Hello,

Our space robotics group tests tools over mock lunar ground in an indoor hall. We need a folding gantry on four steered wheels, with a tool platform hung from it on winch ropes. We expect to order two a year.

The platform must carry 5 kg anywhere in a working volume of 1.2 m each way. It must not swing or twist freely when the tool pushes. We want each rope's tension to within 1 N. Test rigs up to 1.4 m tall have to pass under the sides.

In use, the machine may take up 2.8 m square and 2.4 m of height. Between tests we need the floor back. One person at a pendant should draw it together within a minute, to no more than 1.4 m square; there it may stand 3.5 m high. The hall's hoist limits it to 220 kg without its cabinet.

The floor is part tile and part dusty sand, nowhere steeper than 4 degrees. In use the gantry should drive in any direction at 0.08 m/s or more. People will lean on it. A push of 250 N at 1.5 m height must not tip it, in use or folded.

Our control cabinet stands beside the test area and supplies 48 V at 60 A and 24 V at 10 A through a floor tether. It holds the winch drives and the stop circuit. When that circuit opens, everything must stop and hold.

I understand you are a small machine shop for one-off metalwork, that your lathe swings 300 mm, and that two machines a year justify no dedicated tooling. Please design within that.

Regards,
Head of test facilities

## Design

**What loads the machine**

The tool weighs 5 kg and its platform about 3 kg, so the ropes hold 8 × 9.81 = 78 N. That is little. The frame is sized by its own weight, people and the wheels. I plan on 165 kg, or 165 × 9.81 / 4 = 405 N on each wheel. A push of 250 N at 1.5 m tips with 375 N m. Folded, that matters more than the payload.

**Closing a square without letting it lean**

The working volume, with room for winches and ropes, asks for columns about 1.95 m apart. Winches and control box overhang the columns by some 450 mm in all, so a 1.4 m parking square leaves 950 mm between columns.

Telescopic sides are one way. The hinge pins sit 85 mm from each column axis, so a beam must shrink from 1,782 to 780 mm. That takes three nested sections on each side, all sliding in step in a sandy hall. Pinned tubes only turn. Tubes that fold downward would sweep through the platform's space, and weight would pull the frame shut. I fold them upward, so weight spreads the frame.

Each side has an upper and a lower pair of tubes, 900 mm between pins and 300 mm apart in height. They rise at 8 degrees in use and at 67 degrees folded, which brings the columns to 2 × (85 + 900 cos 67°) = 873 mm. Four diagonal tubes run to a central hub and keep the square from becoming a rhombus.

Parallel tubes keep the columns parallel, but all could still lean together. A post therefore joins the upper and lower tubes of one half. A pin on the other half's lower eye runs in grooves in that post, on a line it can follow only when both halves have the same slope. The 250 N push puts an estimated 1.9 kN on each bronze shoe: 1,900 / (28 × 5.3) = 13 MPa.

**Hauling in, and staying open**

One 2.5 mm rope runs round three heads to a drum on the fourth. The fold takes in 8 × 900 × (cos 8° − cos 67°) = 4.3 m, or 12.7 turns of a 108 mm drum. At 30 rpm that is 25 s. The drive gives 39 N m, about 700 N in the rope, where I estimate a need of 330 N. A load link and an inclinometer lower the permitted pull as the frame closes, and a switch stops it at 66 degrees, before the collars meet at 67.

Spread, the frame rests on adjustable stops. Eight 10 mm lock pins in double shear hold the top hinges, and set screws in the lower forks rest on heels at the columns. Small lead-screw actuators move the pins 20 mm in 5 s.

**Eight ropes for six motions**

Four ropes would leave the platform free to swing and tilt. Eight ropes, two from each head, go to separate corners and hold it in all six ways. I estimate 41 N in the busiest rope.

Each winch has a 0.64 N m servo and a 16 to 1 planetary reducer: 0.64 × 16 × 0.94 = 9.6 N m, or 200 N on a 96 mm drum. The drive's limit is 270 N, a fifth of the 1.5 mm rope's 1.4 kN. Ten working turns store 3 m; the longest run is about 2.6 m.

Winches at the heads would save 1.2 m of rope each. But 28 kg raised by 1.2 m lifts the centre of mass by 28 × 1.2 / 165 = 0.20 m, and the folded frame would tip more easily. They sit at 560 mm. Their ropes rise to swivelling sheaves, each on its own 1 kN load cell.

**Wheels for sand and tile**

A 100 to 1 strain wave unit with a crossed roller bearing carries each wheel directly. With its 0.5 N m gearmotor it gives 32 N m, or 32 / 0.154 = 208 N at the ground. Four wheels push 830 N; a 4 degree slope takes 113 N, and the rest is for sand. The rim is 200 mm wide and has 32 cleats. It is 298 mm across, because the lathe swings 300.

The same unit steers, 100 degrees each way. Turning on the spot on tile needs at most about 0.8 × 405 × 0.038 = 12 N m of its 32.

Four stiff legs would rock on three wheels. Each wheel therefore hangs on two pairs of 2 mm spring steel leaves. Under 405 N they give about 3 mm, and the longer leaves bend to 405 × 123 / 4 / 76 = 164 MPa.

**Columns, forks and how they are made**

Columns are 76 × 2.5 mm tube in 6061-T6. A wheel at its 65 N m peak drags with 422 N; at the lower head block that bends the column to 422 × 1,650 / 10,270 = 68 MPa. Upper and diagonal tubes are 48 × 2 mm, lower ones 58 × 2 mm.

At two machines a year, castings are out. Welded forks would soften the tubes beside the weld and pull the bores out of line. Forks and eyes are milled from solid, with spigots that enter the bored tubes, and one 8 mm spring pin holds each end. The pin stands 3.5 mm out on both sides, so its tapered ends don't carry. Hinges are 16 mm steel pins in dry flanged bushes, which suit dust.

Head blocks slide on the column and are clamped through a slit, so ordinary drawn tube will do. Flat plates are laser cut; drums, rims and housings are turned. The sensor holder is printed.

**Bought parts and cables**

Nine identical strain wave units serve wheels, steering and stow drum. Motors, reducers, actuators, load cells and bearings are bought.

Each winch has its own cable from the cabinet. The nine small motors have built-in drivers, so one eight-core cable serves a leg's wheel and steering. Cables follow the lower tubes and arch across the posts; one half of each arch hangs 150 mm longer, for the fold. The tether is clamped to one deck, so a pull on it doesn't reach the plugs on the machine.

**Building and servicing it**

Wheels, arms, winches and heads are built aside. Each leg is then completed. From the first leg on, a side is pinned with its guide and lock, and the next leg is joined to it; diagonals and hub follow. Stops and heel screws are set with the frame spread and plumb. Harness and ropes come last. Every motor and sensor unplugs, and plugged holes give a key access to the motors' set screws.

**Check against the brief**

- 5 kg: met on force without ballast, 200 N available against an estimated 41 N; the ballast raises the 41 N, which must then be worked out again. Taut ropes throughout the 1.2 m volume: to be tested.
- No free swing or twist: not met yet when the tool pushes; met only at rest with the platform level, as long as all eight ropes are taut. They all pull upward, and the lightest carries an estimated 3 N, so how hard the tool may push is to be tested, as are tilted poses. A few newtons of push can slacken that rope, so the platform needs ballast, worked out from the tool's push; it loads the winches more.
- Rope tension within 1 N: 0.03 % of 1 kN is 0.3 N by the cell's rating; to be tested on the machine.
- 1.4 m under the sides: met, about 1.6 m below the cable arches.
- In use: met, about 2.4 m square and 2.16 m high, without the tether.
- Folded: met, about 1.36 m square and 3.0 m high where the switch stops the fold.
- One minute: met by calculation, about 37 s: 25 for the rope, 5 for the locks and up to 7 to turn the wheels along the diagonals.
- 220 kg: met on the 165 kg estimate, but open with ballast. Fittings may bring it near 190 kg, which leaves 30 kg for the ballast, so it must be weighed with both.
- Speed: met, 6 rpm gives 0.097 m/s, and the wheels steer to any heading. Sand is to be tested.
- 250 N push: met by calculation. In use the weight resists with 1,580 N m against 375. Folded to 73 degrees, with the columns 696 mm apart, the frame would keep some 415 N m on a 4 degree slope, and only 363 toward the leg that carries the box and the stow winch. So the collars stop the fold at 67 degrees. On the level that gives 165 × 9.81 × 0.437 = 707 N m. On 4 degrees, with the centre of mass at about 1.3 m, it is 165 × 9.81 × (0.437 cos 4° − 1.3 sin 4°) = 559 N m. Toward the leg with the box and the stow winch, about 12 kg, it is 12 × 9.81 × 0.53 = 62 N m less, or 497, which must be tested.
- Supply: 48 V is met at rated load, where eight winches draw 40 A and the box, which feeds wheels and steering, is fused at 20 A: 60 A in all; folding draws 13 A. Eight peaks of 15 A at once would exceed 60 A, so I have the cabinet's controller set to hold the eight drives to 40 A in all; hard moves get slower and are to be tested. 24 V isn't shown yet: the brakes and the sensor board take 17 × 0.3 + 2 = 7.1 A of the 10, and the draw of the drivers' logic and the rail modules must be added before release.
- Stop and hold: all 17 winch, wheel, steering and stow motors have brakes, and the lock screws are self-locking; to be tested. Not met yet for the lock actuators: they run on 24 V, which the stop circuit doesn't cut, so they could move on for up to 5 s. Their supply must pass through that circuit too.
- Two a year, no dedicated tooling, 300 mm swing: met. Many holes would call for drilling jigs, so I have them placed by coordinates on the mill instead, which costs hours.

Some weak spots remain. Folded, the machine is tall and narrow, so it drives only when spread and locked, and above 5 degrees of tilt the fold stops at a slope of 55. The locked frame should sway about 14 mm under the push, an estimate still to be tested. If a drive's limit failed, a stalled winch could put nearly 2 × 600 = 1,200 N on its load cell. A 500 N cell could break and let a taut rope fly, so the cells are 1 kN ones that stand 1.5 kN. Metal cleats mark tiles, and the gantry has to drive on them. That stays open: I need to know whether mats along its way will do; if not, the cleats must get rubber faces.

**Still too light for a tool that pushes**

The platform's ballast isn't in the model that follows yet, and it holds up the release, as do the stop circuit's missing cut of the lock actuators' supply and the unfinished 24 V sum. I need the tool's greatest push to work out the ballast, and from that the rope forces and the total weight.

design.py (build123d, millimetres) builds the pieces and their assembly, and ends with product, the parts list, where each made piece names the folder of its shop programs. Its other words: bodies: what moves as one, the first standing still; joins: how the copies of a body hold; joints: a tree, each at 0 in the pose drawn; stops: copies that meet at the end of a range; loops: pins that close a linkage; couples: gears, screws, belts and cables; cables: drawn only; order: each copy with the way it comes from, and how far; show: about six seconds of the product at work; yearly: how many are made in a year; spec: the ratings, loads, sizes and flows of such a product; drives: what moves each axis; tools: tool points with their payload. Part 1 of 5:

FILE: design.py
"""Folding lunar gantry on four steered wheels, with a cube that hangs on eight winch ropes."""
import math
from collections import defaultdict

from build123d import *


# ---- Frame. Leg coordinates: x inward along the diagonal, y to its left, z up from the floor.
FOLD, FOLD_MOST = 8, 67  # slope of the side tubes, spread and on their collars; folded, the frame stands on an 873 square and tips at 18.6 degrees
LINK = 900  # pin to pin on a side tube
LUG_REACH = 85  # column axis to the pin of a side tube
LOWER_Z, UPPER_Z = 1670, 1970
HALF = LUG_REACH + LINK * math.cos(math.radians(FOLD))  # half the column spacing
DIAGONAL, DIAGONAL_REACH, DIAGONAL_Z = 1158, 128, 1855
HUB_CORE, HUB_FORK, HUB_FORK_ROOT, HUB_BOLT_Y, HUB_BOLT_Z = 86, 62, 14, 14, -6
HUB_DOWEL, HUB_DOWEL_L, HUB_DOWEL_Z, HUB_POCKET, HUB_ROOF = 6, 16, (5, -19), 44, 8  # two dowels place each fork on the core
HUB_REACH = HUB_CORE / 2 + HUB_FORK
DIAGONAL_SLOPE = math.degrees(math.acos((HALF * math.sqrt(2) - DIAGONAL_REACH - HUB_REACH) / DIAGONAL))
HUB_Z = DIAGONAL_Z + DIAGONAL * math.sin(math.radians(DIAGONAL_SLOPE))
HUB_SEAT_TILT = 2 * FOLD - DIAGONAL_SLOPE  # lets the hub take the same locks as the middle hinges
UPPER_D, LOWER_D = 48, 58
TUBE_WALL, SEAT_WALL = 2, 1.7  # the tubes' ends are bored for the spigots
SPIGOT, SPIGOT_WALL, SPIGOT_FLOOR, CROSS_PIN = 36, 4, 6, 8
CROSS_PIN_L = {UPPER_D: 55, LOWER_D: 65}  # a spring pin's tapered ends lie outside its tube, so that the whole wall bears
SLEEVE = {UPPER_D: 18, LOWER_D: 0}  # round neck between a fitting and its tube
FITTING_HALF = {UPPER_D: 27, LOWER_D: 30}
FITTING_W, FORK_LENGTH, FORK_R, FORK_SLOT = 58, 64, 21, 30
EYE_LENGTH, EYE_R = 38, 24
MIDDLE_W, MIDDLE_LENGTH, MIDDLE_SLOT, POST_AT = 83, 168, 150, 100
LUG_W, LUG_R = 28, 19
# Spread, a set screw in each lower fork rests on a heel of its lug, so that no column can lean; in the fork's coordinates
HEEL_L, HEEL_TIP, HEEL_FILLET, HEEL_GAP, HEEL_POCKET, HEEL_SCREW_X, HEEL_SCREW_L = 45, 12, 10.5, 4, 52, 39, 25
PIN_D, PIN_PLAY, PIN_HEAD, PIN_HEAD_T, PIN_HOLES, PIN_BORE, CAP_STUD = 16, 0.03, 38, 4, 28, 10, 12
PIN_PROUD, STUB_SHORT = 0.3, 0.2  # a hinge's cap seats on its pin and leaves the fork free; a post's cap clamps its bar
BUSH_OD, BUSH_L, BUSH_FLANGE, BUSH_T, END_PLAY = 18, 12, 24, 1, 0.4  # flanged composite bush 16 x 18 x 12
BUSH_CHAMFER = 1  # at the mouth of its seat, to clear the bend under an ISO 3547 bush's flange
BUSH_SPAN, MIDDLE_GRIP = FITTING_W - BUSH_L, MIDDLE_W - 2 * PIN_HEAD_T
POST_W, POST_T, POST_STUB, POST_CAP = 52, 8, 12, 24
POST_GAP = MIDDLE_W + 2 * BUSH_T + END_PLAY
CABLE_BLOCK, CABLE_BLOCK_Z, CABLE_BLOCK_SCREWS, CHANNEL = (66, 72, 15), -85, 62, 12  # cable block on each post
COLLAR_T, COLLAR_REACH, COLLAR_HORN, COLLAR_AT = 10, 60, 90, (430, 385)
COLLAR_EAR, COLLAR_SLIT, COLLAR_SCREW_UP = 20, 4, 51
SENSOR_BLOCK, SENSOR_SCREWS, COLLAR_SENSORS = (36, 15, 12), 24, {"Fold sensor": -34, "End switch": -77.5}  # on one collar, so far from its tube's axis
FOLDED_GAP = (UPPER_Z - LOWER_Z) * math.cos(math.radians(FOLD_MOST))  # between the axes of paired tubes
# Locks, in the coordinates of the fork that carries them
LOCK_SEAT, LOCK_BASE, LOCK_TOP, LOCK_EARS, LOCK_SLOT = FITTING_HALF[UPPER_D], 8, 56, (-36, 14), 12
LOCK_SCREW_X, LOCK_SCREW_Y, LOCK_BOLT, LOCK_STROKE = (22, 36), 35.8, (-24, 42), 20
LOCK_PIN_D, LOCK_PIN_L, LOCK_PIN_NOSE, LOCK_PIN_PLAY, LOCK_LUG_PLAY = 10, 28, 1.5, 0.05, 0.3
ACTUATOR, ACTUATOR_SCREWS, ACTUATOR_GRIP, ROD_D, ROD_INSIDE, ROD_STUD = (38, 26, 44), 18, 23, 6, 12, 8
STOP_FACE, STOP_Z, STOP_TOWER, STOP_LUG_L, STOP_LUG_W, STOP_BOLT_L = -2, 45, (6, 22), 34, 10, 35
# Each lower eye has a tail inside its fork. The tail's pin lies as far from the hinge as the post's, so it runs on a straight line through the post's pin
# just when both halves of the side have one slope. Grooves in the post hold it on that line, and the unlocked frame can't lean
GUIDE_LEAN, GUIDE_OFFSET, GUIDE_W, GUIDE_DEPTH, GUIDE_PLAY = 8, 15, 12, 5.5, 0.2  # the dead centre lies at a slope of minus the lean, outside the fold
TAIL_R, TAIL_T, TAIL_KNEE, TAIL_THROAT, TAIL_FILLET, TAIL_ROOT = 12, 12, -84, (-72, 4), 10.5, -18
GUIDE_PIN_D, GUIDE_PIN_L, GUIDE_BUSH_OD, SHOE_L, SHOE_BACK = 12, 80, 14, 28, 11
SHOE_BORE = 11.94  # H7, tight on the guide pin, which is f7 to turn in its ISO 3547 bushes

# ---- Column and head
COLUMN_D, COLUMN_Z, COLUMN_TOP = 76, 492, 1990
COLUMN_WALL, COLUMN_PLAY, GROMMET_D, GROMMET_BORE = 2.5, 0.3, 22, 15.5  # the play takes any drawn tube, and slit clamps close it
SLIT_W, SLIT_X, PINCH_Y, PINCH_SINK, PINCH_BORE = 2, -29, 38, 7, 9.5
TIP_HOLE = 6.2  # screws in blocks and foot reach into the column, to place them before they are clamped
BLOCK_HALF, BLOCK_H, COVER_SCREW_Y, COVER_SCREW_UP = 44, 40, 30, {LOWER_Z: (12, 0, -12), UPPER_Z: (12, -12)}
MOUNT_Z, MOUNT_H, MOUNT_W, MOUNT_FACE = 1765, 56, 60, 66
HEAD_SCREW_Z = (LOWER_Z, MOUNT_Z, DIAGONAL_Z, UPPER_Z)
PLATE_Z, PLATE_FRONT, PLATE_T, COVER_T = 1652, 14, 4, 3
CELL_L, CELL_D, CELL_FLANGE, CELL_FLANGE_T, CELL_SQUARE, CELL_PILOT = 62, 52, 74, 8, 44, 40
CELL_W, CELL_H, CELL_GAP, CELL_SCREWS, CELL_WALL, CELL_SPIGOT, CELL_SOCKET_Z = 18, 24, 2, 12, 1.5, 3, 8  # a load cell for each rope, side by side in the round housing
CELL_Y, CELL_SPAN = (CELL_W + CELL_GAP) / 2, CELL_L - CELL_FLANGE_T
SWIVEL_X, SWIVEL_Y, SWIVEL_GAP, SWIVEL_ARM, SWIVEL_EDGE = 165, 42, 78, 8, 14
SWIVEL_FORK_T, SWIVEL_SLOT, SWIVEL_PLAY, SHEAVE_D, SHEAVE_W, SHEAVE_PITCH_R = 25, 11, 1.8, 42, 10, 19  # the rope is thicker than the gap beside the sheave
SWIVEL_FLOAT, ROPE_PIN_D, ROPE_PIN_L, ROPE_PIN_GAP, ROPE_PIN_AT = 0.8, 3, 24, 0.7, 110  # end float of the lower bearing; a pin keeps a slack rope in its groove
SWIVEL_RANGE = {1: (-120, 124), -1: (-132, 119)}  # left and right swivel: from the diagonal, until it meets its bracket; the cube asks for 60 each way
ROPE_D, STOW_ROPE_D, ROPE_SHORTEST, ROPE_LONGEST = 1.5, 2.5, 300, 3300  # 7 x 19 steel ropes that break at 1.4 and 4 kN, five times what their drives allow
RIGGER_X, RIGGER_Z, RIGGER_GAP, RIGGER_ARM, RIGGER_BASE, RIGGER_SCREW_Y = -118, 1865, 54, 8, 8, 30
RIGGER_EAR_Y, RIGGER_EAR_UP = 28, 42
RIGGER_FOOT = -RIGGER_X - BLOCK_HALF - COVER_T  # sheave axis to the head cover
BIG_SHEAVE_D, BIG_SHEAVE_W, BIG_SHEAVE_PITCH_R, KEEPER_REACH, KEEPER_T = 100, 9, 48, 55, 2
CLIP_GROOVE, CLIP_SLOT, CLIP_T, CLIP_W, CLIP_GAP, SHEAVE_BOSS, SHEAVE_BOSS_H = 23, 1.1, 1, 2.5, 5, 32, 2  # DIN 472 22 x 1 under each corner sheave's bearing
BEARINGS = {"626": (6, 19, 6, 10.2), "608": (8, 22, 7, 12.5), "6900": (10, 22, 6, 13.8), "6001": (12, 28, 8, 16.8)}  # bore, outside, width, inner ring
BEARING_SEAT = {size: outside - 0.01 for size, (_, outside, _, _) in BEARINGS.items()}  # pressed in

# ---- Strain wave drive, size 25, for wheels, steering and stow winch; z = 0 is the seat of its flange
WAVE_OD, WAVE_FLANGE_T, WAVE_PCD, WAVE_SPIGOT, WAVE_OUT_Z, WAVE_OUT_PCD, WAVE_PILOT = 107, 10, 96, 80, 30, 60, 40
CARRIER_T, BELL_D, BELL_T, BELL_FLOOR, MOTOR_Z = 14, 126, 8, 6, -30
MOTOR_D, MOTOR_L, MOTOR_PCD, MOTOR_PILOT, MOTOR_SHAFT, MOTOR_FLAT = 32, 125, 26, 19, 8, 3
STOW_MOTOR_D, STOW_MOTOR_L, WAVE_RATIO = 45, 222, 100
WAVE_KEY_Z, WAVE_KEY_D, HUB_SCREW_L = -18, 5, 6  # a plugged hole leads the key to the set screw on the motor's flat

# ---- Wheel
RIM_D, RIM_CROWN, RIM_W, RIM_WALL = 298, 6, 200, 3
RIM_LAND, CLEAT_TILT = (9, 67), math.radians(2.6)  # under each row of cleats the crown is a cone
WEB_Y, WEB_T, WEB_D, WEB_PCD, WEB_SCREWS, SPOKES, SPOKE_W, RIB_T, RIB_D = 2, 8, 278, 266, 6, 6, 24, 8, 254
CLEATS, CLEAT_L, CLEAT_W, CLEAT_T, CLEAT_Y = 16, 56, 27, 5, sum(RIM_LAND) / 2
CLEAT_SCREWS = 15
CLEAT_R = RIM_D / 2 - (CLEAT_Y - RIM_LAND[0]) * math.tan(CLEAT_TILT)
AXLE_Z = CLEAT_R + CLEAT_T * math.cos(CLEAT_TILT) + CLEAT_L / 2 * math.sin(CLEAT_TILT)

# ---- Wheel arm: two pairs of dark leaves and a post
ARM_W, ARM_TOP, ARM_BOTTOM, ARM_OUT, ARM_POST_T = 114, 415, 222, -222, 57
LEAF_T, LEAF_GAP, CLAMP_T, ARM_PITCH, ARM_ROWS = 2, 23, 4, 23, 34
LEAF_PACK = LEAF_GAP + 2 * LEAF_T
ARM_POST_Y, ARM_POST_H = ARM_OUT + ARM_POST_T / 2, ARM_TOP - ARM_BOTTOM - 2 * LEAF_PACK
ROOT_Y, ROOT_ROW = (-42, 54), 45
WHEEL_SEAT_Y, HUB_BLOCK_T, CARRIER_D = WEB_Y - WAVE_OUT_Z, 26, 146
HUB_BLOCK_Y = WHEEL_SEAT_Y - CARRIER_T - HUB_BLOCK_T / 2
CARRIER_SCREW_UP = ARM_BOTTOM + LEAF_PACK / 2 - AXLE_Z

# ---- Steering housing, deck and winches
STEER_SEAT_Z, HOUSING_D, HOUSING_SKIRT, HOUSING_RIM, HOUSING_PCD = ARM_TOP + WAVE_OUT_Z, 185, 21, 31, 172
DECK_Z, DECK_T, DECK_BORE = STEER_SEAT_Z + HOUSING_RIM, 10, 80
DECK_TOP = DECK_Z + DECK_T
SOCKET_BACK, SOCKET_OUT = 12, 20  # the steering motor's socket, from its end and from its axis
STEER_SOCKET_Z = STEER_SEAT_Z - MOTOR_Z + MOTOR_L - SOCKET_BACK
FOOT_D, FOOT_T, FOOT_PCD, FOOT_SOCKET, FOOT_H, FOOT_SCREW_Z = 130, 10, 112, 96, 56, 520
FOOT_PINCH_X, FOOT_PINCH_Y, FOOT_PINCH_UP, FOOT_NOTCH = -43, 12, (22, 44), 11
FOOT_SLOT = 9  # clamping draws the flange's two holes beside the slit 0.5 round the ring, 0.9 on the thinnest tube, so they are slots
WINCH_Z, WINCH_OFFSET, WINCH_TOE, WINCH_AT = 560, 143, 19, 45  # the servo's face lies WINCH_AT along its axis
WINCH_W, WINCH_T, WINCH_TOP, GUSSET_L, GUSSET_T = 80, 20, 40, 85, 8
WINCH_DROP, WINCH_SCREW_X, GUSSET_FOOT_SCREW = WINCH_Z - DECK_TOP, 24, 60
SERVO_W, SERVO_L, SERVO_FLANGE_T, SERVO_PILOT, SERVO_PCD, SERVO_SHAFT = 60, 188, 8, 50, 70, 14  # standard 60 mm servo face
SERVO_FLAT, WINCH_KEY_Z, WINCH_KEY_D = 6, 10.5, 10  # the plugged holes in the bracket lead the key to the set screw on the servo's flat
SERVO_LABEL, SERVO_LABEL_Z = (1, 24, 56), -62
PLUG_UP, PLUG_AT, PLUG_L, PLUG_TURN = 48, -173, 62, 50
GEAR_D, GEAR_L, GEAR_NOSE_D, GEAR_NOSE_L, GEAR_PCD, GEAR_OUT, GEAR_RATIO = 74, 32, 78, 25, 64, 61, 16
DRUM_PCD, DRUM_PILOT, DRUM_DOWEL, OUTPUT_D, OUTPUT_STEP, DRUM_SPIGOT = 31.5, 20, 5, 40, 6, 4  # ISO 9409-1-31.5-4-M5 flange: 40 h8 outside, a 20 H7 recess
DRUM_D, DRUM_L, DRUM_FLANGE, DRUM_FLANGE_T, DRUM_WEB = 96, 41, 105, 5, 6
DRUM_PITCH, DRUM_RELIEF, DEAD_TURNS, ROPE_RISE = 2, 4, 5.75, 0.25  # single-layer rope groove, and the rope's middle over its crests
GUARD_D, GUARD_GAP, GUARD_FLOOR, GUARD_PCD, GUARD_WINDOW = 104, 1.2, 3, 66, 26  # the gap over the groove's crests is 0.3 less than the rope
GUARD_LIP_D, GUARD_LIP = 86, 5  # centres the guard on the reducer's nose

# ---- Stow winch, box and survey target
STOW_SEAT_Z, STOW_DRUM_D, STOW_DRUM_L, STOW_BORE, STOW_WEB, STOW_PLATE_T, STOW_TOP_T = 1760, 108, 165, 98, 8, 8, 10
STOW_PITCH, STOW_GROOVE_L, STOW_DEAD_TURNS, STOW_FLANGE = 3, 140, 5, 118  # rope groove, and the rim at each end of it
STOW_DRUM_TOP = STOW_SEAT_Z + WAVE_OUT_Z + STOW_DRUM_L
STOW_PLATE_Z, STOW_SCREW_PITCH, STOW_KEY_D = STOW_SEAT_Z - CARRIER_T, 30, 10
STEADY_FLOAT = 1  # the reducer locates the drum, so the steady bearing's outer ring slides in an H7 seat with this room above it
ROLLER_D, ROLLER_SQUEEZE, ROLLER_TURN, ROLLER_CORE, ROLLER_PLAY, ROLLER_AXLE, ROLLER_AXLE_L = 24, 0.5, -45, 12, 0.2, 8, 250  # a foam roller presses every turn into its groove
LINK_CELL_L, LINK_CELL_W, LINK_CELL_T, LINK_CELL_EYE, CLEVIS_BORE = 72, 28, 13, 5, 8.2  # the load link at the stow rope's fixed end
ANCHOR_AT, ANCHOR_FACE, ANCHOR_FOOT = (-20, 86, 1895), 40, 10  # the seat of the rope anchor, which faces square to the rope
ANCHOR_D, ANCHOR_HEAD, ANCHOR_NECK, ANCHOR_NECK_L = 44, 12, 16, 6
SPRING_D, SPRING_WIRE, SPRING_COILS, SPRING_L = 40, 3, 25, 140  # 200 long when free; hauling shuts it at 80, and it takes up 120 of slack
DRAWBAR_L, DRAWBAR_WIRE, DRAWBAR_R = 230, 4, 10.2
BOX_W, BOX_DEPTH, BOX_WALL, DOOR_T, BOX_Z, BOX_TURN, BOX_BACK = 300, 135, 1.2, 15, 1102, 105, 50
SADDLE_W, SADDLE_H, SADDLE_UP, SADDLE_SCREW_Y, BOX_SCREW_Y = 114, 20, 122, 50, 25
CHASSIS_W, CHASSIS_T, CHASSIS_UP, RAIL_UP, RAIL_L, RAIL_SCREW, MODULE_W = 270, 4, 6, 52, 260, 122, 22.5
BOARD, BOARD_AT, BOARD_HOLES, STANDOFF = (130, 80, 1.6), (0, -62), (120, 70), 10
TILT_SENSOR_AT = (79, 122)  # on the chassis
TERMINAL_X, SUPPLY_Y, BOLTS_Y, UNLOCK_Y, CELLS_Y = 58, 22, 4, -14, (14, 2, -10, -22)  # the board's terminals
GLAND_X, GLAND_OUT, GLAND_H = range(-120, 121, 40), 62, 27
FRONT_GLAND_X, FRONT_GLAND_OUT = (-80, 40, 85, 122), 100
LOCK_GLAND, TOOL_GLAND, CELL_GLAND, FOLD_GLAND = range(len(GLAND_X), len(GLAND_X) + len(FRONT_GLAND_X))
MODULES = ("Bus coupler", "Lock module", *["Fuse module"] * 6, *["Cell module"] * 2)
MAST_X, MAST_W, MAST_T, MAST_TOP, MAST_Y, BALL_D, BALL_Z, BALL_Y, SENSOR_Z = -142, 96, 12, 790, 12, 68, 757, 55, 655
HOLDER_SCREWS, MAST_SCREWS, MAST_ROD_L = 28, 60, 55

# ---- Cube
CUBE, BAR = (230, 230, 200), 30
CUBE_AT, CUBE_TURN = (-313, 225, 975), (3, 26, -14)
ANCHOR_POST_L, EYE_UP, EYE_RING, EYE_WIRE, EYE_STUD, THIMBLE_RING, THIMBLE_WIRE = 12, 18, 14, 4, 13, 8, 1.2

# ---- Harness
POWER_D, CONTROL_D, LEAD_D, SENSOR_D, WIRE_D = 9, 7, 6, 4, 3
NESTED = 4.6  # a sensor cable lies on two power cables, so far above their middles
MOTOR_PLUG, SENSOR_PLUG, SOCKET_L = (16, 40, 10), (10, 30, 6), 8  # a plug's diameter and length, and its socket's diameter
SPLITTER_OUT, SPLITTER_ARM, SPLITTER_TURNS, WHEEL_PLUG_H = 46, 16, (0, -135), 52
HUB_SPLITTER_D, HUB_SPLITTER_H, CELL_SPLITTER, CELL_SPLITTER_Z = 40, 20, (12, 24), 1678
TETHER_CLAMP_X, TETHER_CLAMP_H, INSERT_W, INSERT_L, INSERT_PITCH, INSERT_SQUEEZE = -172, 50, 42, 24, 12, 1.5
TIE_W, TIE_T = 4.8, 1.3
TUBE_TIES = {"left": (270, 500, 610, 695), "right": (195, 390, 530)}
COLUMN_TIES, DIAGONAL_TIES, SENSOR_TIES = (780, 1010, 1170, 1460), (420, 530, 690, 800, 965), (160, 260)
TUBE_LANES, COLUMN_LANES = (8, 24, 40, 56, 72), (-13, 0, 13)  # degrees round the tube at which cables lie
TRUNK_LANES, TRUNK_R, TRUNK_TIES = (165, 174, 183, 192, 201, 210), (66, 76, 84), (930, 1380)  # on the leg that takes the tether
SENSOR_LANES, DIAGONAL_LANES = range(166, 211, 4), (-8, 8)
TETHER_END, TETHER_PLUG = (-760, 1540), (120, 70, 44)
TETHER_WAY = ((TETHER_END[0] + TETHER_PLUG[0] / 2, TETHER_END[1], (1, 0, 0)), (-100, 1520, (1, -0.1, 0)), (380, 1425, (1, -0.05, 0)), (700, 1440, (1, 0, 0)))
# The arch, from the block's middle: along, up, outward, slope. Its right half hangs 150 longer, which the full fold takes up
ARCH = ((-150, -178, 0, 68), (-108, -42, 0, 62), (-CABLE_BLOCK[0] / 2, 0, 0, 0), (CABLE_BLOCK[0] / 2, 0, 0, 0), (92, -62, 8, -80), (108, -225, 22, -85), (172, -354, 0, -5))
LOOP_R, LOOP_Z, HANK_AT, HANK_R = 104, 1630, 950, 68
COUPLING_AT, COUPLING_LANE, COUPLING_D, COUPLING_L, TOOL_LEAD_SAG = 925, -22, 20, 64, 220
WHEEL_LEAD_SAG = 142  # slack for the whole steering range

# ---- Screws and fits. Screws, pin caps, lock pins and swivel pins that have no lock nut are set with medium threadlocker
PITCH = {3: 0.5, 4: 0.7, 5: 0.8, 6: 1.0, 8: 1.25, 10: 1.5, 12: 1.75, 20: 1.5}
CORE = {3: 2.5, 4: 3.3, 5: 4.2, 6: 5.0, 8: 6.8, 10: 8.5, 12: 10.2}
CLEAR = {3: 3.4, 4: 4.5, 5: 5.5, 6: 6.6, 8: 9}
CAP_HEAD = {3: 5.5, 4: 7, 5: 8.5, 6: 10, 8: 13}
SOCKET = {2: 2, 3: 2.5, 4: 3, 5: 4, 6: 5, 8: 6}
LEAD_IN, PILOT_PLAY, DOWEL_PRESS, CORNER_R = 0.5, 0.04, 0.02, 6.5
DOWEL_FLOAT = 1  # a dowel that only clocks its piece stands in a slot, which points at the dowel or spigot that centres it
SLOT_R = 8.5
UP, DOWN = (Align.CENTER, Align.CENTER, Align.MIN), (Align.CENTER, Align.CENTER, Align.MAX)
FLIP = Rot(180, 0, 0)


def facing(origin, normal, x_dir=None):
    """A place whose z points along normal."""
    return Plane(origin, x_dir=x_dir, z_dir=normal).location


def circle_of(pcd, count, start=0.0, z=0.0):
    return [Pos(pcd / 2 * math.cos(a), pcd / 2 * math.sin(a), z) for a in (math.radians(start + 360 * i / count) for i in range(count))]


def hole(d, depth):
    Cylinder(d / 2, depth, align=DOWN, mode=Mode.SUBTRACT)


def countersink(d, across):
    Cone(d / 2, across / 2, (across - d) / 2, align=DOWN, mode=Mode.SUBTRACT)


def seat(d, depth, lead_in=LEAD_IN):
    """A fitting bore with its lead-in."""
    hole(d, depth)
    countersink(d, d + 2 * lead_in)


def tapped(m, depth):
    """A blind thread, drilled three pitches deeper."""
    hole(m, depth)
    hole(CORE[m], depth + 3 * PITCH[m])


def sunk_hole(m, depth):
    """For an ISO 10642 screw."""
    hole(CLEAR[m], depth)
    countersink(CLEAR[m], 2.24 * m)


def polar(r, degrees):
    return Vector(r * math.cos(math.radians(degrees)), r * math.sin(math.radians(degrees)))


def half_section(*points):
    """The half section (radius, height) of a turned piece."""
    with BuildSketch(Plane.XZ) as section:
        with BuildLine():
            Polyline(*points, close=True)
        make_face()
    return section.sketch


def nose(radius, x, half):
    """Where a line from (x, half) touches a circle of this radius round the origin."""
    a = math.atan2(half, x) + math.acos(radius / math.hypot(x, half))
    return radius * math.cos(a), radius * math.sin(a)


def round_nosed(plane, radius, shoulder, half, length):
    """An outline that is round about the origin, widens to the shoulder and runs on to length."""
    x, y = nose(radius, shoulder, half)
    with BuildSketch(plane) as outline:
        with BuildLine():
            Polyline((x, y), *([(shoulder, half)] if x < shoulder < length else []), (length, half), (length, -half), *([(shoulder, -half)] if x < shoulder < length else []), (x, -y))
            ThreePointArc((x, -y), (-radius, 0), (x, y))
        make_face()
    return outline.sketch


# ======== Top frame. A fitting's origin is its hinge pin, which lies along y; its tube runs toward +x.
def add_spigot(d, x, floor):
    """Neck, spigot and cross-pin hole for a tube of diameter d, hollow from x = floor"""
    r, start = d / 2 - SEAT_WALL - PILOT_PLAY, x + SLEEVE[d]
    with Locations(facing((x, 0, 0), (1, 0, 0))):
        if SLEEVE[d]:
            Cylinder(d / 2 + 1.5, SLEEVE[d], align=UP)
        Cylinder(r, SLEEVE[d] + SPIGOT - 1, align=UP)
    with Locations(facing((start + SPIGOT - 1, 0, 0), (1, 0, 0))):
        Cone(r, r - 1, 1, align=UP)
    with Locations(facing((start + SPIGOT, 0, 0), (1, 0, 0))):
        hole(d - 2 * TUBE_WALL - 2 * SPIGOT_WALL, start + SPIGOT - floor)
    with Locations((start + SPIGOT / 2, 0, d / 2)):
        hole(CROSS_PIN, d)


def cut_fork_slot(eye, floor, roof=FITTING_W):
    """Room for an eye of this width between its bushes, open below."""
    with BuildSketch(Plane.XY.offset(roof)) as slot:
        with Locations((floor, 0)):
            RectangleRounded(2 * MIDDLE_LENGTH, eye + 2 * BUSH_T + END_PLAY, SLOT_R, align=(Align.MAX, Align.CENTER))
    extrude(slot.sketch, amount=-2 * FITTING_W, mode=Mode.SUBTRACT)


def pin_seat(grip):
    """Where a hinge pin's head bears on its fork."""
    return facing((0, -grip / 2, 0), (0, -1, 0), (0, 0, 1))


def pin_screws(z=0.0):
    return circle_of(PIN_HOLES, 6, z=z)


def cut_middle_hinge(floor):
    """Slot, sunk pin bore and the threads for the pin's head."""
    cut_fork_slot(FITTING_W, floor)
    cut_pin_bore(0, PIN_D, MIDDLE_W, sunk=True)
    with Locations(*[pin_seat(MIDDLE_GRIP) * at for at in pin_screws()]):
        hole(3, (MIDDLE_GRIP - FITTING_W) / 2)


def cut_pin_bore(x, d, width, sunk=False, lead_in=LEAD_IN):
    """A bore along y with a lead-in at each face; sunk: with a recess for the pin's head and cap."""
    for side in (1, -1):
        with Locations(facing((x, side * width / 2, 0), (0, side, 0))):
            if sunk:
                hole(PIN_HEAD + 1, PIN_HEAD_T)
            with Locations((0, 0, -PIN_HEAD_T * sunk)):
                seat(d, width / 2, lead_in)


def cut_bush_seats(x, width):
    """A bore along y that takes a flanged bush in each face."""
    cut_pin_bore(x, BUSH_OD, width, lead_in=BUSH_CHAMFER)


def end_fork(d, heel=False):
    with BuildPart() as fork:
        extrude(round_nosed(Plane.XZ, FORK_R, 50, FITTING_HALF[d], FORK_LENGTH), amount=FITTING_W / 2, both=True)
        cut_fork_slot(LUG_W, FORK_SLOT)
        if heel:
            cut_fork_slot(LUG_W, HEEL_POCKET, HEEL_GAP)
            with Locations((HEEL_SCREW_X, 0, FITTING_HALF[d])):
                hole(10, FITTING_HALF[d])
        cut_pin_bore(0, PIN_D, FITTING_W)
        with Locations(*[pin_seat(FITTING_W) * at for at in pin_screws()]):
            tapped(3, 7.5)
        add_spigot(d, FORK_LENGTH, (HEEL_POCKET if heel else FORK_SLOT + 4) + SPIGOT_FLOOR)
    return fork.part


def make_upper_fork():
    return end_fork(UPPER_D)


def make_lower_fork():
    return end_fork(LOWER_D, heel=True)


def middle_fork(d):
    """Long enough for the other tube to fold into it; the post hangs on its second bore."""
    half = FITTING_HALF[d]
    with BuildPart() as fork:
        extrude(round_nosed(Plane.XZ, LOCK_SEAT, POST_AT, half, MIDDLE_LENGTH), amount=MIDDLE_W / 2, both=True)
        cut_middle_hinge(MIDDLE_SLOT)
        cut_bush_seats(POST_AT, MIDDLE_W)
        add_spigot(d, MIDDLE_LENGTH, MIDDLE_SLOT + SPIGOT_FLOOR)
        if d == UPPER_D:
            with Locations(*lock_screws()):
                tapped(5, 10)
    return fork.part


def lock_screws(up=0.0):
    return [Pos(x, side * LOCK_SCREW_Y, LOCK_SEAT + up) for x in LOCK_SCREW_X for side in (1, -1)]


def make_upper_middle_fork():
    return middle_fork(UPPER_D)


def make_lower_middle_fork():
    return middle_fork(LOWER_D)


TAIL_PIN = polar(POST_AT, 180 - 2 * GUIDE_LEAN)


def tail_outline():
    """Along the fork's slot, then up between the post's bars to the guide pin"""
    knee, throat = Vector(TAIL_KNEE, -EYE_R), Vector(*TAIL_THROAT)
    x, y = nose(TAIL_R, knee.X - TAIL_PIN.X, TAIL_PIN.Y - knee.Y)
    back, front = TAIL_PIN + (x, -y), TAIL_PIN + nose(TAIL_R, throat.X - TAIL_PIN.X, throat.Y - TAIL_PIN.Y)
    x, y = nose(EYE_R, throat.X, -throat.Y)
    with BuildSketch(Plane.XZ) as outline:
        with BuildLine():
            ThreePointArc(front, TAIL_PIN + (0, TAIL_R), back)
            Polyline(back, knee, (0, -EYE_R), (0, 0), (x, -y), throat, front)
        make_face()
        fillet([v for v in outline.vertices() if TAIL_KNEE - 1 < v.X < throat.X + 1 and v.Y < TAIL_R], TAIL_FILLET)
    return outline.sketch


def make_upper_eye():
    """Its lug meets the stop screw and takes the lock pin."""
    as_in_fork, side, half = Rot(0, -2 * FOLD, 0) * Rot(0, 0, 180), STOP_LUG_W / 2, FITTING_HALF[UPPER_D]
    with BuildPart() as eye:
        extrude(round_nosed(Plane.XZ, EYE_R, EYE_LENGTH, half, EYE_LENGTH), amount=FITTING_W / 2, both=True)
        with BuildSketch() as lug:
            with Locations((STOP_FACE - STOP_LUG_L / 2, LOCK_TOP / 2 - 1)):
                RectangleRounded(STOP_LUG_L, LOCK_TOP - 2, 3)
        with BuildSketch(Plane.XZ) as rooted:
            add(Plane.XZ.location.inverse() * as_in_fork * Plane.XZ.location * lug.sketch)
            add(round_nosed(Plane.XY, EYE_R, EYE_LENGTH, half, EYE_LENGTH))
            fillet([v for v in rooted.vertices() if -EYE_R / 2 < v.X < EYE_LENGTH - 1 and EYE_R / 2 < v.Y < half], 5.5)
        extrude(rooted.sketch, amount=side, both=True)
        with Locations(as_in_fork * facing((LOCK_BOLT[0], -side, LOCK_BOLT[1]), (0, -1, 0))):
            seat(LOCK_PIN_D + LOCK_LUG_PLAY, STOP_LUG_W)
        cut_bush_seats(0, FITTING_W)
        add_spigot(UPPER_D, EYE_LENGTH, BUSH_FLANGE / 2 + SPIGOT_FLOOR)
    return eye.part


def make_lower_eye():
    """The two prongs of its tail carry the guide pin."""
    with BuildPart() as eye:
        extrude(round_nosed(Plane.XZ, EYE_R, EYE_LENGTH, FITTING_HALF[LOWER_D], EYE_LENGTH), amount=FITTING_W / 2, both=True)
        extrude(tail_outline(), amount=FITTING_W / 2, both=True)
        with BuildSketch() as gap:
            with Locations((TAIL_ROOT, 0)):
                RectangleRounded(MIDDLE_LENGTH, FITTING_W - 2 * TAIL_T, SLOT_R, align=(Align.MAX, Align.CENTER))
        extrude(gap.sketch, amount=FITTING_W, both=True, mode=Mode.SUBTRACT)
        with Locations((0, 0, TAIL_PIN.Y)):
            cut_pin_bore(TAIL_PIN.X, GUIDE_BUSH_OD, FITTING_W)
        cut_bush_seats(0, FITTING_W)
        add_spigot(LOWER_D, EYE_LENGTH, BUSH_FLANGE / 2 + SPIGOT_FLOOR)
    return eye.part


def tube_length(d, pins, far_fitting):
    return pins - FORK_LENGTH - far_fitting - 2 * SLEEVE[d]


def frame_tube(d, length):
    with BuildPart() as tube:
        with BuildSketch():
            Circle(d / 2)
            Circle(d / 2 - TUBE_WALL, mode=Mode.SUBTRACT)
        extrude(amount=length)
        with Locations(FLIP, Pos(0, 0, length)):
            seat(d - 2 * SEAT_WALL, SPIGOT + 2)
        with Locations(*[facing((0, d / 2, z), (0, 1, 0)) for z in (SPIGOT / 2, length - SPIGOT / 2)]):
            hole(CROSS_PIN, d)
    return tube.part


def make_long_upper_tube():
    return frame_tube(UPPER_D, tube_length(UPPER_D, LINK, EYE_LENGTH))


def make_short_upper_tube():
    return frame_tube(UPPER_D, tube_length(UPPER_D, LINK, MIDDLE_LENGTH))


def make_long_lower_tube():
    return frame_tube(LOWER_D, tube_length(LOWER_D, LINK, EYE_LENGTH))


def make_short_lower_tube():
    return frame_tube(LOWER_D, tube_length(LOWER_D, LINK, MIDDLE_LENGTH))


def make_diagonal_tube():
    return frame_tube(UPPER_D, tube_length(UPPER_D, DIAGONAL, EYE_LENGTH))


def hinge_pin(grip):
    """The head bears on z = 0, where six screws hold it to the fork."""
    r, end = (PIN_D - PIN_PLAY) / 2, -grip - PIN_PROUD
    with BuildPart() as pin:
        revolve(half_section((0, PIN_HEAD_T), (PIN_HEAD / 2 - LEAD_IN, PIN_HEAD_T), (PIN_HEAD / 2, PIN_HEAD_T - LEAD_IN), (PIN_HEAD / 2, 0),
                             (r, 0), (r, end + 1), (r - 1, end), (0, end)), Axis.Z)
        with Locations((0, 0, PIN_HEAD_T)):
            hole(PIN_BORE, grip - 22)
        with Locations(*pin_screws(PIN_HEAD_T)):
            sunk_hole(3, PIN_HEAD_T)
        with Locations(facing((0, 0, end), (0, 0, -1))):
            tapped(6, CAP_STUD + 2)
    return pin.part


def make_column_pin():
    return hinge_pin(FITTING_W)


def make_middle_pin():
    return hinge_pin(MIDDLE_GRIP)


def pin_cap(d, pcd, holes):
    """Screws into its pin, M6, by a pin spanner. Its middle screw is one with it"""
    with BuildPart() as cap:
        revolve(half_section((0, PIN_HEAD_T), (d / 2 - LEAD_IN, PIN_HEAD_T), (d / 2, PIN_HEAD_T - LEAD_IN), (d / 2, 0), (2.3, 0), (2.3, -2), (3, -2), (3, 0.8 - CAP_STUD),
                             (2.2, -CAP_STUD), (0, -CAP_STUD)), Axis.Z)
        with Locations((0, 0, PIN_HEAD_T)):
            hole(PIN_BORE, 1)
        with Locations(*circle_of(pcd, holes, z=PIN_HEAD_T)):
            hole(4.2 if d == PIN_HEAD else 3.2, PIN_HEAD_T)
    return cap.part


def make_pin_cap():
    return pin_cap(PIN_HEAD, PIN_HOLES, 6)


def make_post_cap():
    return pin_cap(POST_CAP, 17, 2)


def make_post_pin():
    """Each cap clamps one post bar against a shoulder"""
    r, stub, shoulder = (PIN_D - PIN_PLAY) / 2, (POST_STUB - PIN_PLAY) / 2, POST_GAP / 2
    end = shoulder + POST_T - STUB_SHORT
    half = [(r, shoulder - LEAD_IN), (r - LEAD_IN, shoulder), (stub, shoulder), (stub, end - LEAD_IN), (stub - LEAD_IN, end), (0, end)]
    with BuildPart() as pin:
        revolve(half_section(*half, *[(x, -z) for x, z in reversed(half)]), Axis.Z)
        with Locations(*[facing((0, 0, side * end), (0, 0, side)) for side in (1, -1)]):
            tapped(6, CAP_STUD + 2)
    return pin.part


def cable_block_screws(z):
    return [Pos(0, CABLE_BLOCK_Z + side * CABLE_BLOCK_SCREWS / 2, z) for side in (1, -1)]


def guide_place(slope):
    """On the post: the guide pin at this slope of the tubes, with y along its line."""
    return Pos(0, LOWER_Z - UPPER_Z) * Rot(0, 0, GUIDE_LEAN) * Pos(0, 2 * polar(POST_AT, slope + GUIDE_LEAN).Y)


def make_post_bar():
    span = UPPER_Z - LOWER_Z
    low, high = ((guide_place(slope) * Pos(GUIDE_OFFSET, end * (SHOE_L / 2 + 2))).position for slope, end in ((FOLD, -1), (FOLD_MOST, 1)))
    with BuildPart() as bar:
        with BuildSketch():
            with Locations((0, -span / 2)):
                SlotCenterToCenter(span, POST_W, rotation=90)
        extrude(amount=POST_T)
        with Locations((0, 0, POST_T), (0, -span, POST_T)):
            hole(POST_STUB, POST_T)
            with PolarLocations(19, 6, start_angle=30):
                hole(4.2, POST_T)
        with Locations(*cable_block_screws(POST_T)):
            hole(4, POST_T)
        with BuildSketch():  # the shoe's groove, greased
            SlotCenterPoint((low + high) / 2, high, GUIDE_W)
        extrude(amount=GUIDE_DEPTH, dir=(0, 0, 1), mode=Mode.SUBTRACT)
    return bar.part


def make_inner_post_bar():
    with BuildPart() as bar:
        add(make_post_bar())
        mirror(about=Plane.YZ, mode=Mode.REPLACE)
    return bar.part


SHOE_SEAT = (FITTING_W + END_PLAY) / 2
SHOE_T = (POST_GAP - END_PLAY) / 2 - SHOE_SEAT


def make_guide_shoe():
    """One is pressed on each end of the guide pin, and its tongue runs in the post bar. A push of 250 N on a column puts 1.9 kN on it, 13 MPa"""
    tongue = GUIDE_W - GUIDE_PLAY
    with BuildPart() as shoe:
        extrude(round_nosed(Plane.XY, SHOE_BACK, GUIDE_OFFSET - tongue / 2, SHOE_L / 2, GUIDE_OFFSET + tongue / 2), amount=SHOE_T, dir=(0, 0, 1))
        with BuildSketch(Plane.XY.offset(SHOE_T)):
            with Locations((GUIDE_OFFSET, 0)):
                RectangleRounded(tongue, SHOE_L, 1)
        extrude(amount=GUIDE_DEPTH - GUIDE_PLAY)
        with Locations(FLIP):
            seat(SHOE_BORE, SHOE_T)
    return shoe.part


def make_cable_block():
    """A bridge that holds the crown of the cable arch against the post."""
    w, h, t = CABLE_BLOCK
    with BuildPart() as block:
        with BuildSketch():
            with Locations((0, CABLE_BLOCK_Z)):
                RectangleRounded(w, h, 3)
        extrude(amount=t)
        with Locations((0, CABLE_BLOCK_Z, 0)):
            Box(w, len(TUBE_LANES) * (POWER_D + 1) + 2, CHANNEL, align=UP, mode=Mode.SUBTRACT)
        with Locations(*cable_block_screws(t)):
            hole(CLEAR[4], t)
    return block.part


def collar_screw():
    return facing((COLLAR_EAR / 2, COLLAR_SCREW_UP, COLLAR_T / 2), (1, 0, 0))


def sensor_screws(z):
    return [Pos(side * SENSOR_SCREWS / 2, 0, z) for side in (1, -1)]


def make_collar():
    """Clamps an upper tube; its saddle takes the lower tube and ends the fold, with 64 between the tubes."""
    ring, horn, ear = UPPER_D / 2 + 8, LOWER_D / 2 + 9, COLLAR_EAR / 2
    with BuildPart() as collar:
        with BuildSketch() as outline:
            half = [(horn, -COLLAR_HORN), (ring, 14), (ear, COLLAR_SCREW_UP - 9), (ear, COLLAR_REACH)]
            Polygon(*half, *[(-x, y) for x, y in reversed(half)], align=None)
            fillet(outline.vertices().filter_by_position(Axis.Y, 0, COLLAR_SCREW_UP), CORNER_R)
            fillet([v for v in outline.vertices() if abs(v.Y) > COLLAR_SCREW_UP], 3)
            Rectangle(COLLAR_SLIT, COLLAR_REACH, align=(Align.CENTER, Align.MIN), mode=Mode.SUBTRACT)
            Circle(UPPER_D / 2 + 0.1, mode=Mode.SUBTRACT)
            with Locations((0, -FOLDED_GAP - 1)):
                Circle(LOWER_D / 2 + 1, mode=Mode.SUBTRACT)
        extrude(amount=COLLAR_T)
        with Locations(collar_screw()):
            hole(CLEAR[5], ear)
            hole(5, COLLAR_EAR)
        with Locations(*[Pos(0, y) * at for y in COLLAR_SENSORS.values() for at in sensor_screws(COLLAR_T)]):
            hole(4, COLLAR_T)
    return collar.part


ACTUATOR_SEAT = facing((LOCK_BOLT[0], LOCK_EARS[0], LOCK_BOLT[1]), (0, -1, 0), (1, 0, 0))


def actuator_screws(z):
    return [Pos(side * ACTUATOR_SCREWS / 2, -side * ACTUATOR_SCREWS / 2, z) for side in (1, -1)]


def make_lock_bracket():
    """Bridges a fork. Its tower holds the stop screw, and its two ears carry the lock pin on both sides of the eye's lug."""
    (x0, x1), (y0, y1), back, half = STOP_TOWER, LOCK_EARS, LOCK_SCREW_X[1] + 8, MIDDLE_W / 2
    tip, step = LOCK_BOLT[0] - ACTUATOR[1] / 2, x0 - 5
    with BuildPart() as bracket:
        with BuildSketch(Plane.XY.offset(LOCK_SEAT)) as base:
            Polygon((tip, y0), (x0, y0), (x0, -half), (back, -half), (back, half), (x0, half), (x0, y1), (tip, y1), align=None)
            fillet([v for v in base.vertices() if v.X == x0 and y0 <= v.Y <= y1], 4.2)
            with Locations((x0, 0)):
                RectangleRounded(MIDDLE_W, LOCK_SLOT, 4.2, align=(Align.MAX, Align.CENTER), mode=Mode.SUBTRACT)
        extrude(amount=LOCK_TOP - LOCK_SEAT)
        with BuildSketch(Plane.XY.offset(LOCK_SEAT + LOCK_BASE)):
            Polygon((step, y0), (x0, y0), (x1, y0 + x1 - x0), (x1, y1), (step, y1), (step, MIDDLE_W), (back, MIDDLE_W), (back, -MIDDLE_W), (step, -MIDDLE_W), align=None)
        extrude(amount=LOCK_TOP, dir=(0, 0, 1), mode=Mode.SUBTRACT)
        with Locations(*lock_screws(LOCK_BASE)):
            hole(CLEAR[5], LOCK_BASE)
        with Locations(facing((x1, 0, STOP_Z), (1, 0, 0))):
            hole(8, x1)
        with Locations(ACTUATOR_SEAT):
            seat(LOCK_PIN_D, y1 - y0)
            with Locations(*actuator_screws(0)):
                tapped(3, 9)
    return bracket.part


def make_lock_pin():
    """Screwed on the actuator's rod, M4, which only moves it. It is greased and lies in double shear: 2.4 kN bend it to 80 MPa"""
    r, end = (LOCK_PIN_D - LOCK_PIN_PLAY) / 2, -LOCK_PIN_L
    with BuildPart() as pin:
        revolve(half_section((0, 0), (r - LEAD_IN, 0), (r, -LEAD_IN), (r, end + LOCK_PIN_NOSE), (r - 0.8, end), (0, end)), Axis.Z)
        tapped(4, ROD_STUD + 2)
        with Locations((0, 0, end)):  # for a driver
            Box(LOCK_PIN_D, 2.2, LOCK_PIN_NOSE, align=UP, mode=Mode.SUBTRACT)
    return pin.part


def hub_bolts(x):
    return [facing((x, side * HUB_BOLT_Y, HUB_BOLT_Z), (-1, 0, 0)) for side in (1, -1)]


def hub_dowels(x):
    return [facing((x, 0, z), (-1, 0, 0)) for z in HUB_DOWEL_Z]


def hub_top():
    tilt = math.radians(HUB_SEAT_TILT)
    return LOCK_SEAT / math.cos(tilt) - HUB_FORK * math.tan(tilt)


def make_hub_fork():
    tilt = math.radians(HUB_SEAT_TILT)
    crest = (LOCK_SEAT * math.sin(tilt), LOCK_SEAT * math.cos(tilt))
    centring, clocking = hub_dowels(HUB_FORK)
    with BuildPart() as fork:
        with BuildSketch(Plane.XZ):
            with BuildLine():
                Polyline(crest, (HUB_FORK, hub_top()), (HUB_FORK, -LOCK_SEAT), (0, -LOCK_SEAT))
                ThreePointArc((0, -LOCK_SEAT), (-LOCK_SEAT, 0), crest)
            make_face()
        extrude(amount=MIDDLE_W / 2, both=True)
        cut_middle_hinge(HUB_FORK - HUB_FORK_ROOT)
        with Locations(*hub_bolts(HUB_FORK - HUB_FORK_ROOT)):
            hole(CLEAR[8], HUB_FORK_ROOT)
        with Locations(centring * FLIP):
            seat(HUB_DOWEL, HUB_FORK_ROOT)
        with BuildSketch(Plane.YZ.offset(HUB_FORK)):
            with Locations((0, clocking.position.Z)):
                SlotOverall(HUB_DOWEL + DOWEL_FLOAT, HUB_DOWEL, rotation=90)
        extrude(amount=-HUB_FORK_ROOT, mode=Mode.SUBTRACT)
        with Locations(*[Rot(0, HUB_SEAT_TILT, 0) * at for at in lock_screws()]):
            tapped(5, 10)
    return fork.part


CORE_TOP = round(hub_top())


def make_hub_core():
    with BuildPart() as core:
        with BuildSketch(Plane.XY.offset(-LOCK_SEAT)):
            RectangleRounded(HUB_CORE, HUB_CORE, 1.5)
        extrude(amount=LOCK_SEAT + CORE_TOP)
        with Locations((0, 0, CORE_TOP)):
            hole(5, HUB_ROOF)
            with GridLocations(HUB_CORE - 26, HUB_CORE - 26, 2, 2):
                hole(18, LOCK_SEAT + CORE_TOP)
        with Locations(*[Rot(0, 0, 90 * k) * at for k in range(4) for at in hub_bolts(-HUB_CORE / 2)]):
            tapped(8, 13)
        with Locations(FLIP * Pos(0, 0, LOCK_SEAT)):
            hole(HUB_POCKET, LOCK_SEAT + CORE_TOP - HUB_ROOF)
        with Locations(*[Rot(0, 0, 90 * k) * at for k in range(4) for at in hub_dowels(-HUB_CORE / 2)]):
            hole(HUB_DOWEL - DOWEL_PRESS, HUB_CORE / 3)
    return core.part


# ======== Column and head
def side_screws(y, z=0.0):
    return [facing((0, side * y, z), (0, side, 0)) for side in (1, -1)]


def back_screws(x, y, z):
    return [facing((x, side * y, z), (-1, 0, 0)) for side in (1, -1)]


def make_column():
    r = COLUMN_D / 2
    with BuildPart() as column:
        with BuildSketch():
            Circle(r)
            Circle(r - COLUMN_WALL, mode=Mode.SUBTRACT)
        extrude(amount=COLUMN_TOP - COLUMN_Z)
        with Locations(*[at for z in (FOOT_SCREW_Z, *HEAD_SCREW_Z) for at in side_screws(r, z - COLUMN_Z)]):
            hole(TIP_HOLE, 2 * COLUMN_WALL)
        with Locations(Rot(0, 0, 180) * facing((r, 0, STEER_SOCKET_Z - COLUMN_Z), (1, 0, 0))):  # way to the steering motor's socket
            hole(GROMMET_D, 2 * COLUMN_WALL)
    return column.part


def head_block_outline(arms):
    """Square at the back, round in front, with arms given as (degrees, length, width)."""
    with BuildSketch() as outline:
        Circle(BLOCK_HALF)
        Rectangle(BLOCK_HALF, 2 * BLOCK_HALF, align=(Align.MAX, Align.CENTER))
        for turn, length, width in arms:
            with Locations(Rot(0, 0, turn)):
                Rectangle(length, width, align=(Align.MIN, Align.CENTER))
        fillet([v for v in outline.vertices() if v.X > 1 and abs(math.hypot(v.X, v.Y) - BLOCK_HALF) < 0.01 and abs(v.Y) > 1], CORNER_R)
    return outline.sketch

def pinch_screw(sunk=PINCH_SINK):
    return facing((sunk - BLOCK_HALF, PINCH_Y, 0), (-1, 0, 0))


def cut_column_bore(height):
    """With a slit and its pinch screw in the back corner, under the head's plates"""
    with Locations((0, 0, height / 2)):
        seat(COLUMN_D + COLUMN_PLAY, height)
    with Locations(FLIP * Pos(0, 0, height / 2)):
        countersink(COLUMN_D + COLUMN_PLAY, COLUMN_D + COLUMN_PLAY + 2 * LEAD_IN)
    with Locations(*side_screws(BLOCK_HALF)):
        hole(6, 10)
    with Locations(pinch_screw(0)):
        hole(PINCH_BORE, PINCH_SINK)
        hole(CLEAR[5], BLOCK_HALF + SLIT_X)
        tapped(5, PINCH_SINK + 17.5)
    with Locations((SLIT_X, BLOCK_HALF, 0)):
        Box(SLIT_W, COLUMN_D, height, mode=Mode.SUBTRACT)


def cover_screws(x, z):
    return [at for up in COVER_SCREW_UP[z] for at in back_screws(x, COVER_SCREW_Y, z + up)]


def heel_outline():
    """A lug's round nose and the heel on it, in the coordinates of the fork."""
    x, y = nose(BLOCK_H / 2, HEEL_L, HEEL_TIP)
    with BuildSketch(Plane.XZ) as outline:
        with BuildLine():
            Polyline((x, -y), (HEEL_L, -HEEL_TIP), (HEEL_L, 0), (BLOCK_H / 2, 0))
            ThreePointArc((BLOCK_H / 2, 0), (-BLOCK_H / 2, 0), (x, -y))
        make_face()
        fillet([v for v in outline.vertices() if abs(v.X - BLOCK_H / 2) < 0.01], HEEL_FILLET)
    return outline.sketch


def hinge_block(tip, z):
    """Its lugs point along the two sides of the frame, and its back faces the outer corner; tip: a lug's outline about its pin."""
    with BuildPart() as block:
        extrude(head_block_outline([(turn, LUG_REACH, LUG_W) for turn in (-45, 45)]), amount=BLOCK_H / 2, both=True)
        for turn in (-45, 45):
            extrude(Rot(0, 0, turn) * Pos(LUG_REACH, 0, 0) * Rot(0, -FOLD, 0) * tip, amount=LUG_W / 2, both=True)
        cut_column_bore(BLOCK_H)
        with Locations(*[Rot(0, 0, turn) for turn in (-45, 45)]):
            cut_bush_seats(LUG_REACH, LUG_W)
        with Locations(*[Pos(0, 0, -z) * at for at in cover_screws(-BLOCK_HALF, z)]):
            tapped(4, 10.5)
    return block.part


def make_hinge_block():
    with BuildSketch(Plane.XZ) as tip:
        Circle(BLOCK_H / 2)
    return hinge_block(tip.sketch, UPPER_Z)


def make_heel_block():
    return hinge_block(heel_outline(), LOWER_Z)


def make_diagonal_block():
    reach = DIAGONAL_REACH + LUG_R
    with BuildPart() as block:
        extrude(head_block_outline([(0, reach, LUG_W)]), amount=BLOCK_H / 2, both=True)
        fillet([e for e in block.edges() if e.center().X > reach - 0.01 and abs(e.center().Z) > 1], LUG_R)
        cut_column_bore(BLOCK_H)
        cut_bush_seats(DIAGONAL_REACH, LUG_W)
        with Locations(*back_screws(-BLOCK_HALF, RIGGER_SCREW_Y, RIGGER_Z - DIAGONAL_Z)):
            tapped(6, 10.5)
    return block.part


def cell_screws(z):
    return circle_of(CELL_SQUARE * math.sqrt(2), 4, 45, z)


def make_cell_mount():
    with BuildPart() as block:
        extrude(head_block_outline([(0, MOUNT_FACE, MOUNT_W)]), amount=MOUNT_H / 2, both=True)
        cut_column_bore(MOUNT_H)
        with Locations(facing((MOUNT_FACE, 0, 0), (1, 0, 0), (0, 1, 0))):
            seat(CELL_PILOT, 20)
            with Locations(*cell_screws(0)):
                tapped(5, 10)
    return block.part


def cell_end_screws(z, x=0.0):
    return [Pos(x, up * CELL_SCREWS / 2, z) for up in (1, -1)]


def make_cell_housing():
    """Its floor carries a head's two load cells, and its wall shields them without touching; their plugs pass the window below."""
    r, pilot, end = CELL_D / 2, (CELL_PILOT - PILOT_PLAY) / 2, CELL_L - CELL_GAP
    with BuildPart() as housing:
        revolve(half_section((0, -CELL_SPIGOT), (pilot - LEAD_IN, -CELL_SPIGOT), (pilot, LEAD_IN - CELL_SPIGOT), (pilot, 0), (CELL_FLANGE / 2, 0), (CELL_FLANGE / 2, CELL_FLANGE_T),
                             (r, CELL_FLANGE_T), (r, end), (r - CELL_WALL, end), (r - CELL_WALL, CELL_FLANGE_T), (0, CELL_FLANGE_T)), Axis.Z)
        with Locations(*cell_screws(CELL_FLANGE_T), *cell_end_screws(CELL_FLANGE_T, CELL_Y), *cell_end_screws(CELL_FLANGE_T, -CELL_Y)):
            hole(CLEAR[5], CELL_FLANGE_T + CELL_SPIGOT)
        with BuildSketch(Plane.XZ):
            with Locations((0, CELL_FLANGE_T + CELL_SOCKET_Z)):
                SlotCenterToCenter(2 * CELL_Y, SENSOR_PLUG[0] + 2)
        extrude(amount=r, mode=Mode.SUBTRACT)
    return housing.part


def make_head_side():
    """Flat: x as in the leg, y upward from the plate's lower edge."""
    with BuildPart() as plate:
        with BuildSketch():
            with Locations((-BLOCK_HALF, 0)):
                Rectangle(BLOCK_HALF + PLATE_FRONT, COLUMN_TOP - PLATE_Z, align=Align.MIN)
            with Locations(*[(0, z - PLATE_Z) for z in HEAD_SCREW_Z]):
                Circle(CLEAR[6] / 2, mode=Mode.SUBTRACT)
            with Locations((-26, RIGGER_Z + 8 - PLATE_Z)):
                with GridLocations(14, 30, 2, 2):
                    Circle(3, mode=Mode.SUBTRACT)
        extrude(amount=PLATE_T)
    return plate.part


def make_head_cover():
    with BuildPart() as plate:
        with BuildSketch():
            Rectangle(2 * (BLOCK_HALF + PLATE_T), COLUMN_TOP - PLATE_Z, align=(Align.CENTER, Align.MIN))
            with Locations(*[(side * COVER_SCREW_Y, z + up - PLATE_Z) for side in (1, -1) for z, rows in COVER_SCREW_UP.items() for up in rows]):
                Circle(CLEAR[4] / 2, mode=Mode.SUBTRACT)
            with Locations((0, RIGGER_Z - PLATE_Z)):
                with GridLocations(2 * RIGGER_EAR_Y, 2 * RIGGER_EAR_UP, 2, 2):
                    Circle(CLEAR[5] / 2, mode=Mode.SUBTRACT)
            with Locations(*[(side * RIGGER_SCREW_Y, RIGGER_Z - PLATE_Z) for side in (1, -1)]):
                Circle(CLEAR[6] / 2, mode=Mode.SUBTRACT)
        extrude(amount=COVER_T)
    return plate.part


SWIVEL_OUT = SWIVEL_X - MOUNT_FACE - CELL_L  # load cell's face to the swivel axes


def make_swivel_bracket():
    """A C on one load cell's free end, which serves the other side upside down. The swivel hangs in the upper bearing, and floats in the lower."""
    top, (_, od, width, _) = SWIVEL_GAP / 2 + SWIVEL_ARM, BEARINGS["6900"]
    with BuildPart() as bracket:
        with BuildSketch() as outline:
            with Locations((0, CELL_GAP / 2)):
                Rectangle(SWIVEL_OUT + SWIVEL_EDGE, SWIVEL_Y + SWIVEL_EDGE - CELL_GAP / 2, align=Align.MIN)
            fillet(outline.vertices().group_by(Axis.X)[-1], SWIVEL_EDGE)
        extrude(amount=top, both=True)
        with Locations((SWIVEL_ARM, 0, 0)):
            Box(100, 200, SWIVEL_GAP, align=(Align.MIN, Align.CENTER, Align.CENTER), mode=Mode.SUBTRACT)
        with Locations(*[facing((SWIVEL_OUT, SWIVEL_Y, way * top), (0, 0, way)) for way in (1, -1)]):
            seat(BEARING_SEAT["6900"], width)
            hole(od - 3, SWIVEL_ARM)
        with Locations(facing((SWIVEL_ARM, 0, 0), (1, 0, 0), (0, 1, 0))):
            with Locations(*cell_end_screws(0, CELL_Y)):
                hole(CLEAR[5], SWIVEL_ARM)
    return bracket.part


def rope_pin(y):
    at = polar((SHEAVE_D + ROPE_PIN_D) / 2 + ROPE_PIN_GAP, ROPE_PIN_AT)
    return facing((SHEAVE_PITCH_R + at.X, y, at.Y), (0, 1, 0))


SWIVEL_ENDS = (SWIVEL_GAP / 2 - SWIVEL_PLAY, SWIVEL_GAP / 2 - SWIVEL_PLAY + SWIVEL_FLOAT)  # above and below the sheave


def make_swivel_fork():
    """Turns about the rising rope, which touches the sheave on the z axis."""
    (top, foot), tip = SWIVEL_ENDS, SHEAVE_PITCH_R + 10
    with BuildPart() as fork:
        with BuildSketch(Plane.XZ) as outline:
            Polygon((-9, -foot), (10, -foot), (tip, -10), (tip, 10), (10, top), (-9, top), align=None)
            fillet(outline.vertices().filter_by_position(Axis.X, 0, tip), 3)
        extrude(amount=SWIVEL_FORK_T / 2, both=True)
        with BuildSketch(Plane.YZ):
            SlotOverall(54, SWIVEL_SLOT, rotation=90)
        extrude(amount=tip, both=True, mode=Mode.SUBTRACT)
        with Locations(Pos(0, 0, top), FLIP * Pos(0, 0, foot)):
            hole(8, 16)
        with Locations(facing((SHEAVE_PITCH_R, SWIVEL_FORK_T / 2, 0), (0, 1, 0))):
            hole(6.1, SWIVEL_FORK_T / 2)
            hole(6, SWIVEL_FORK_T)
        with Locations(rope_pin(SWIVEL_FORK_T / 2)):
            hole(ROPE_PIN_D - DOWEL_PRESS, SWIVEL_FORK_T)
    return fork.part


def make_swivel_pin():
    """A hollow shoulder screw, M8: the rope passes through it. The load turns with it, so it slides in its bearing"""
    r, journal = BEARINGS["6900"][0] / 2 - 0.008, SWIVEL_ARM + SWIVEL_PLAY
    with BuildPart() as pin:
        revolve(half_section((1.6, 4), (6, 4), (6.5, 3.5), (6.5, 0), (r, 0), (r, -journal), (3.1, -journal), (3.1, -journal - 2), (4, -journal - 2),
                             (4, -journal - 9), (3, -journal - 10), (1.6, -journal - 10)), Axis.Z)
        with Locations((0, 8.5, 4), (0, -8.5, 4)):  # spanner flats
            Box(14, 6, 3, align=DOWN, mode=Mode.SUBTRACT)
    return pin.part


def sheave(d, width, pitch_r, rope, bearing, boss=0):
    """A bearing seat with a shoulder, and a rope groove whose round bottom is drawn square"""
    od, b = BEARING_SEAT[bearing], BEARINGS[bearing][2]
    r, z, floor, gap = d / 2, width / 2, pitch_r - rope / 2, rope / 2 + 0.25
    hub = [(SHEAVE_BOSS / 2, z), (SHEAVE_BOSS / 2, z + boss)] if boss else []
    with BuildPart() as wheel:
        revolve(half_section((od / 2 - 1.5, -z), (r - LEAD_IN, -z), (r, LEAD_IN - z), (r, -gap), (floor, -gap), (floor, gap), (r, gap), (r, z - LEAD_IN), (r - LEAD_IN, z),
                             *hub, (od / 2 + LEAD_IN, z + boss), (od / 2, z + boss - LEAD_IN), (od / 2, -b / 2), (od / 2 - 1.5, -b / 2)), Axis.Z)
    return wheel.part


def make_exit_sheave():
    return sheave(SHEAVE_D, SHEAVE_W, SHEAVE_PITCH_R, ROPE_D, "626")
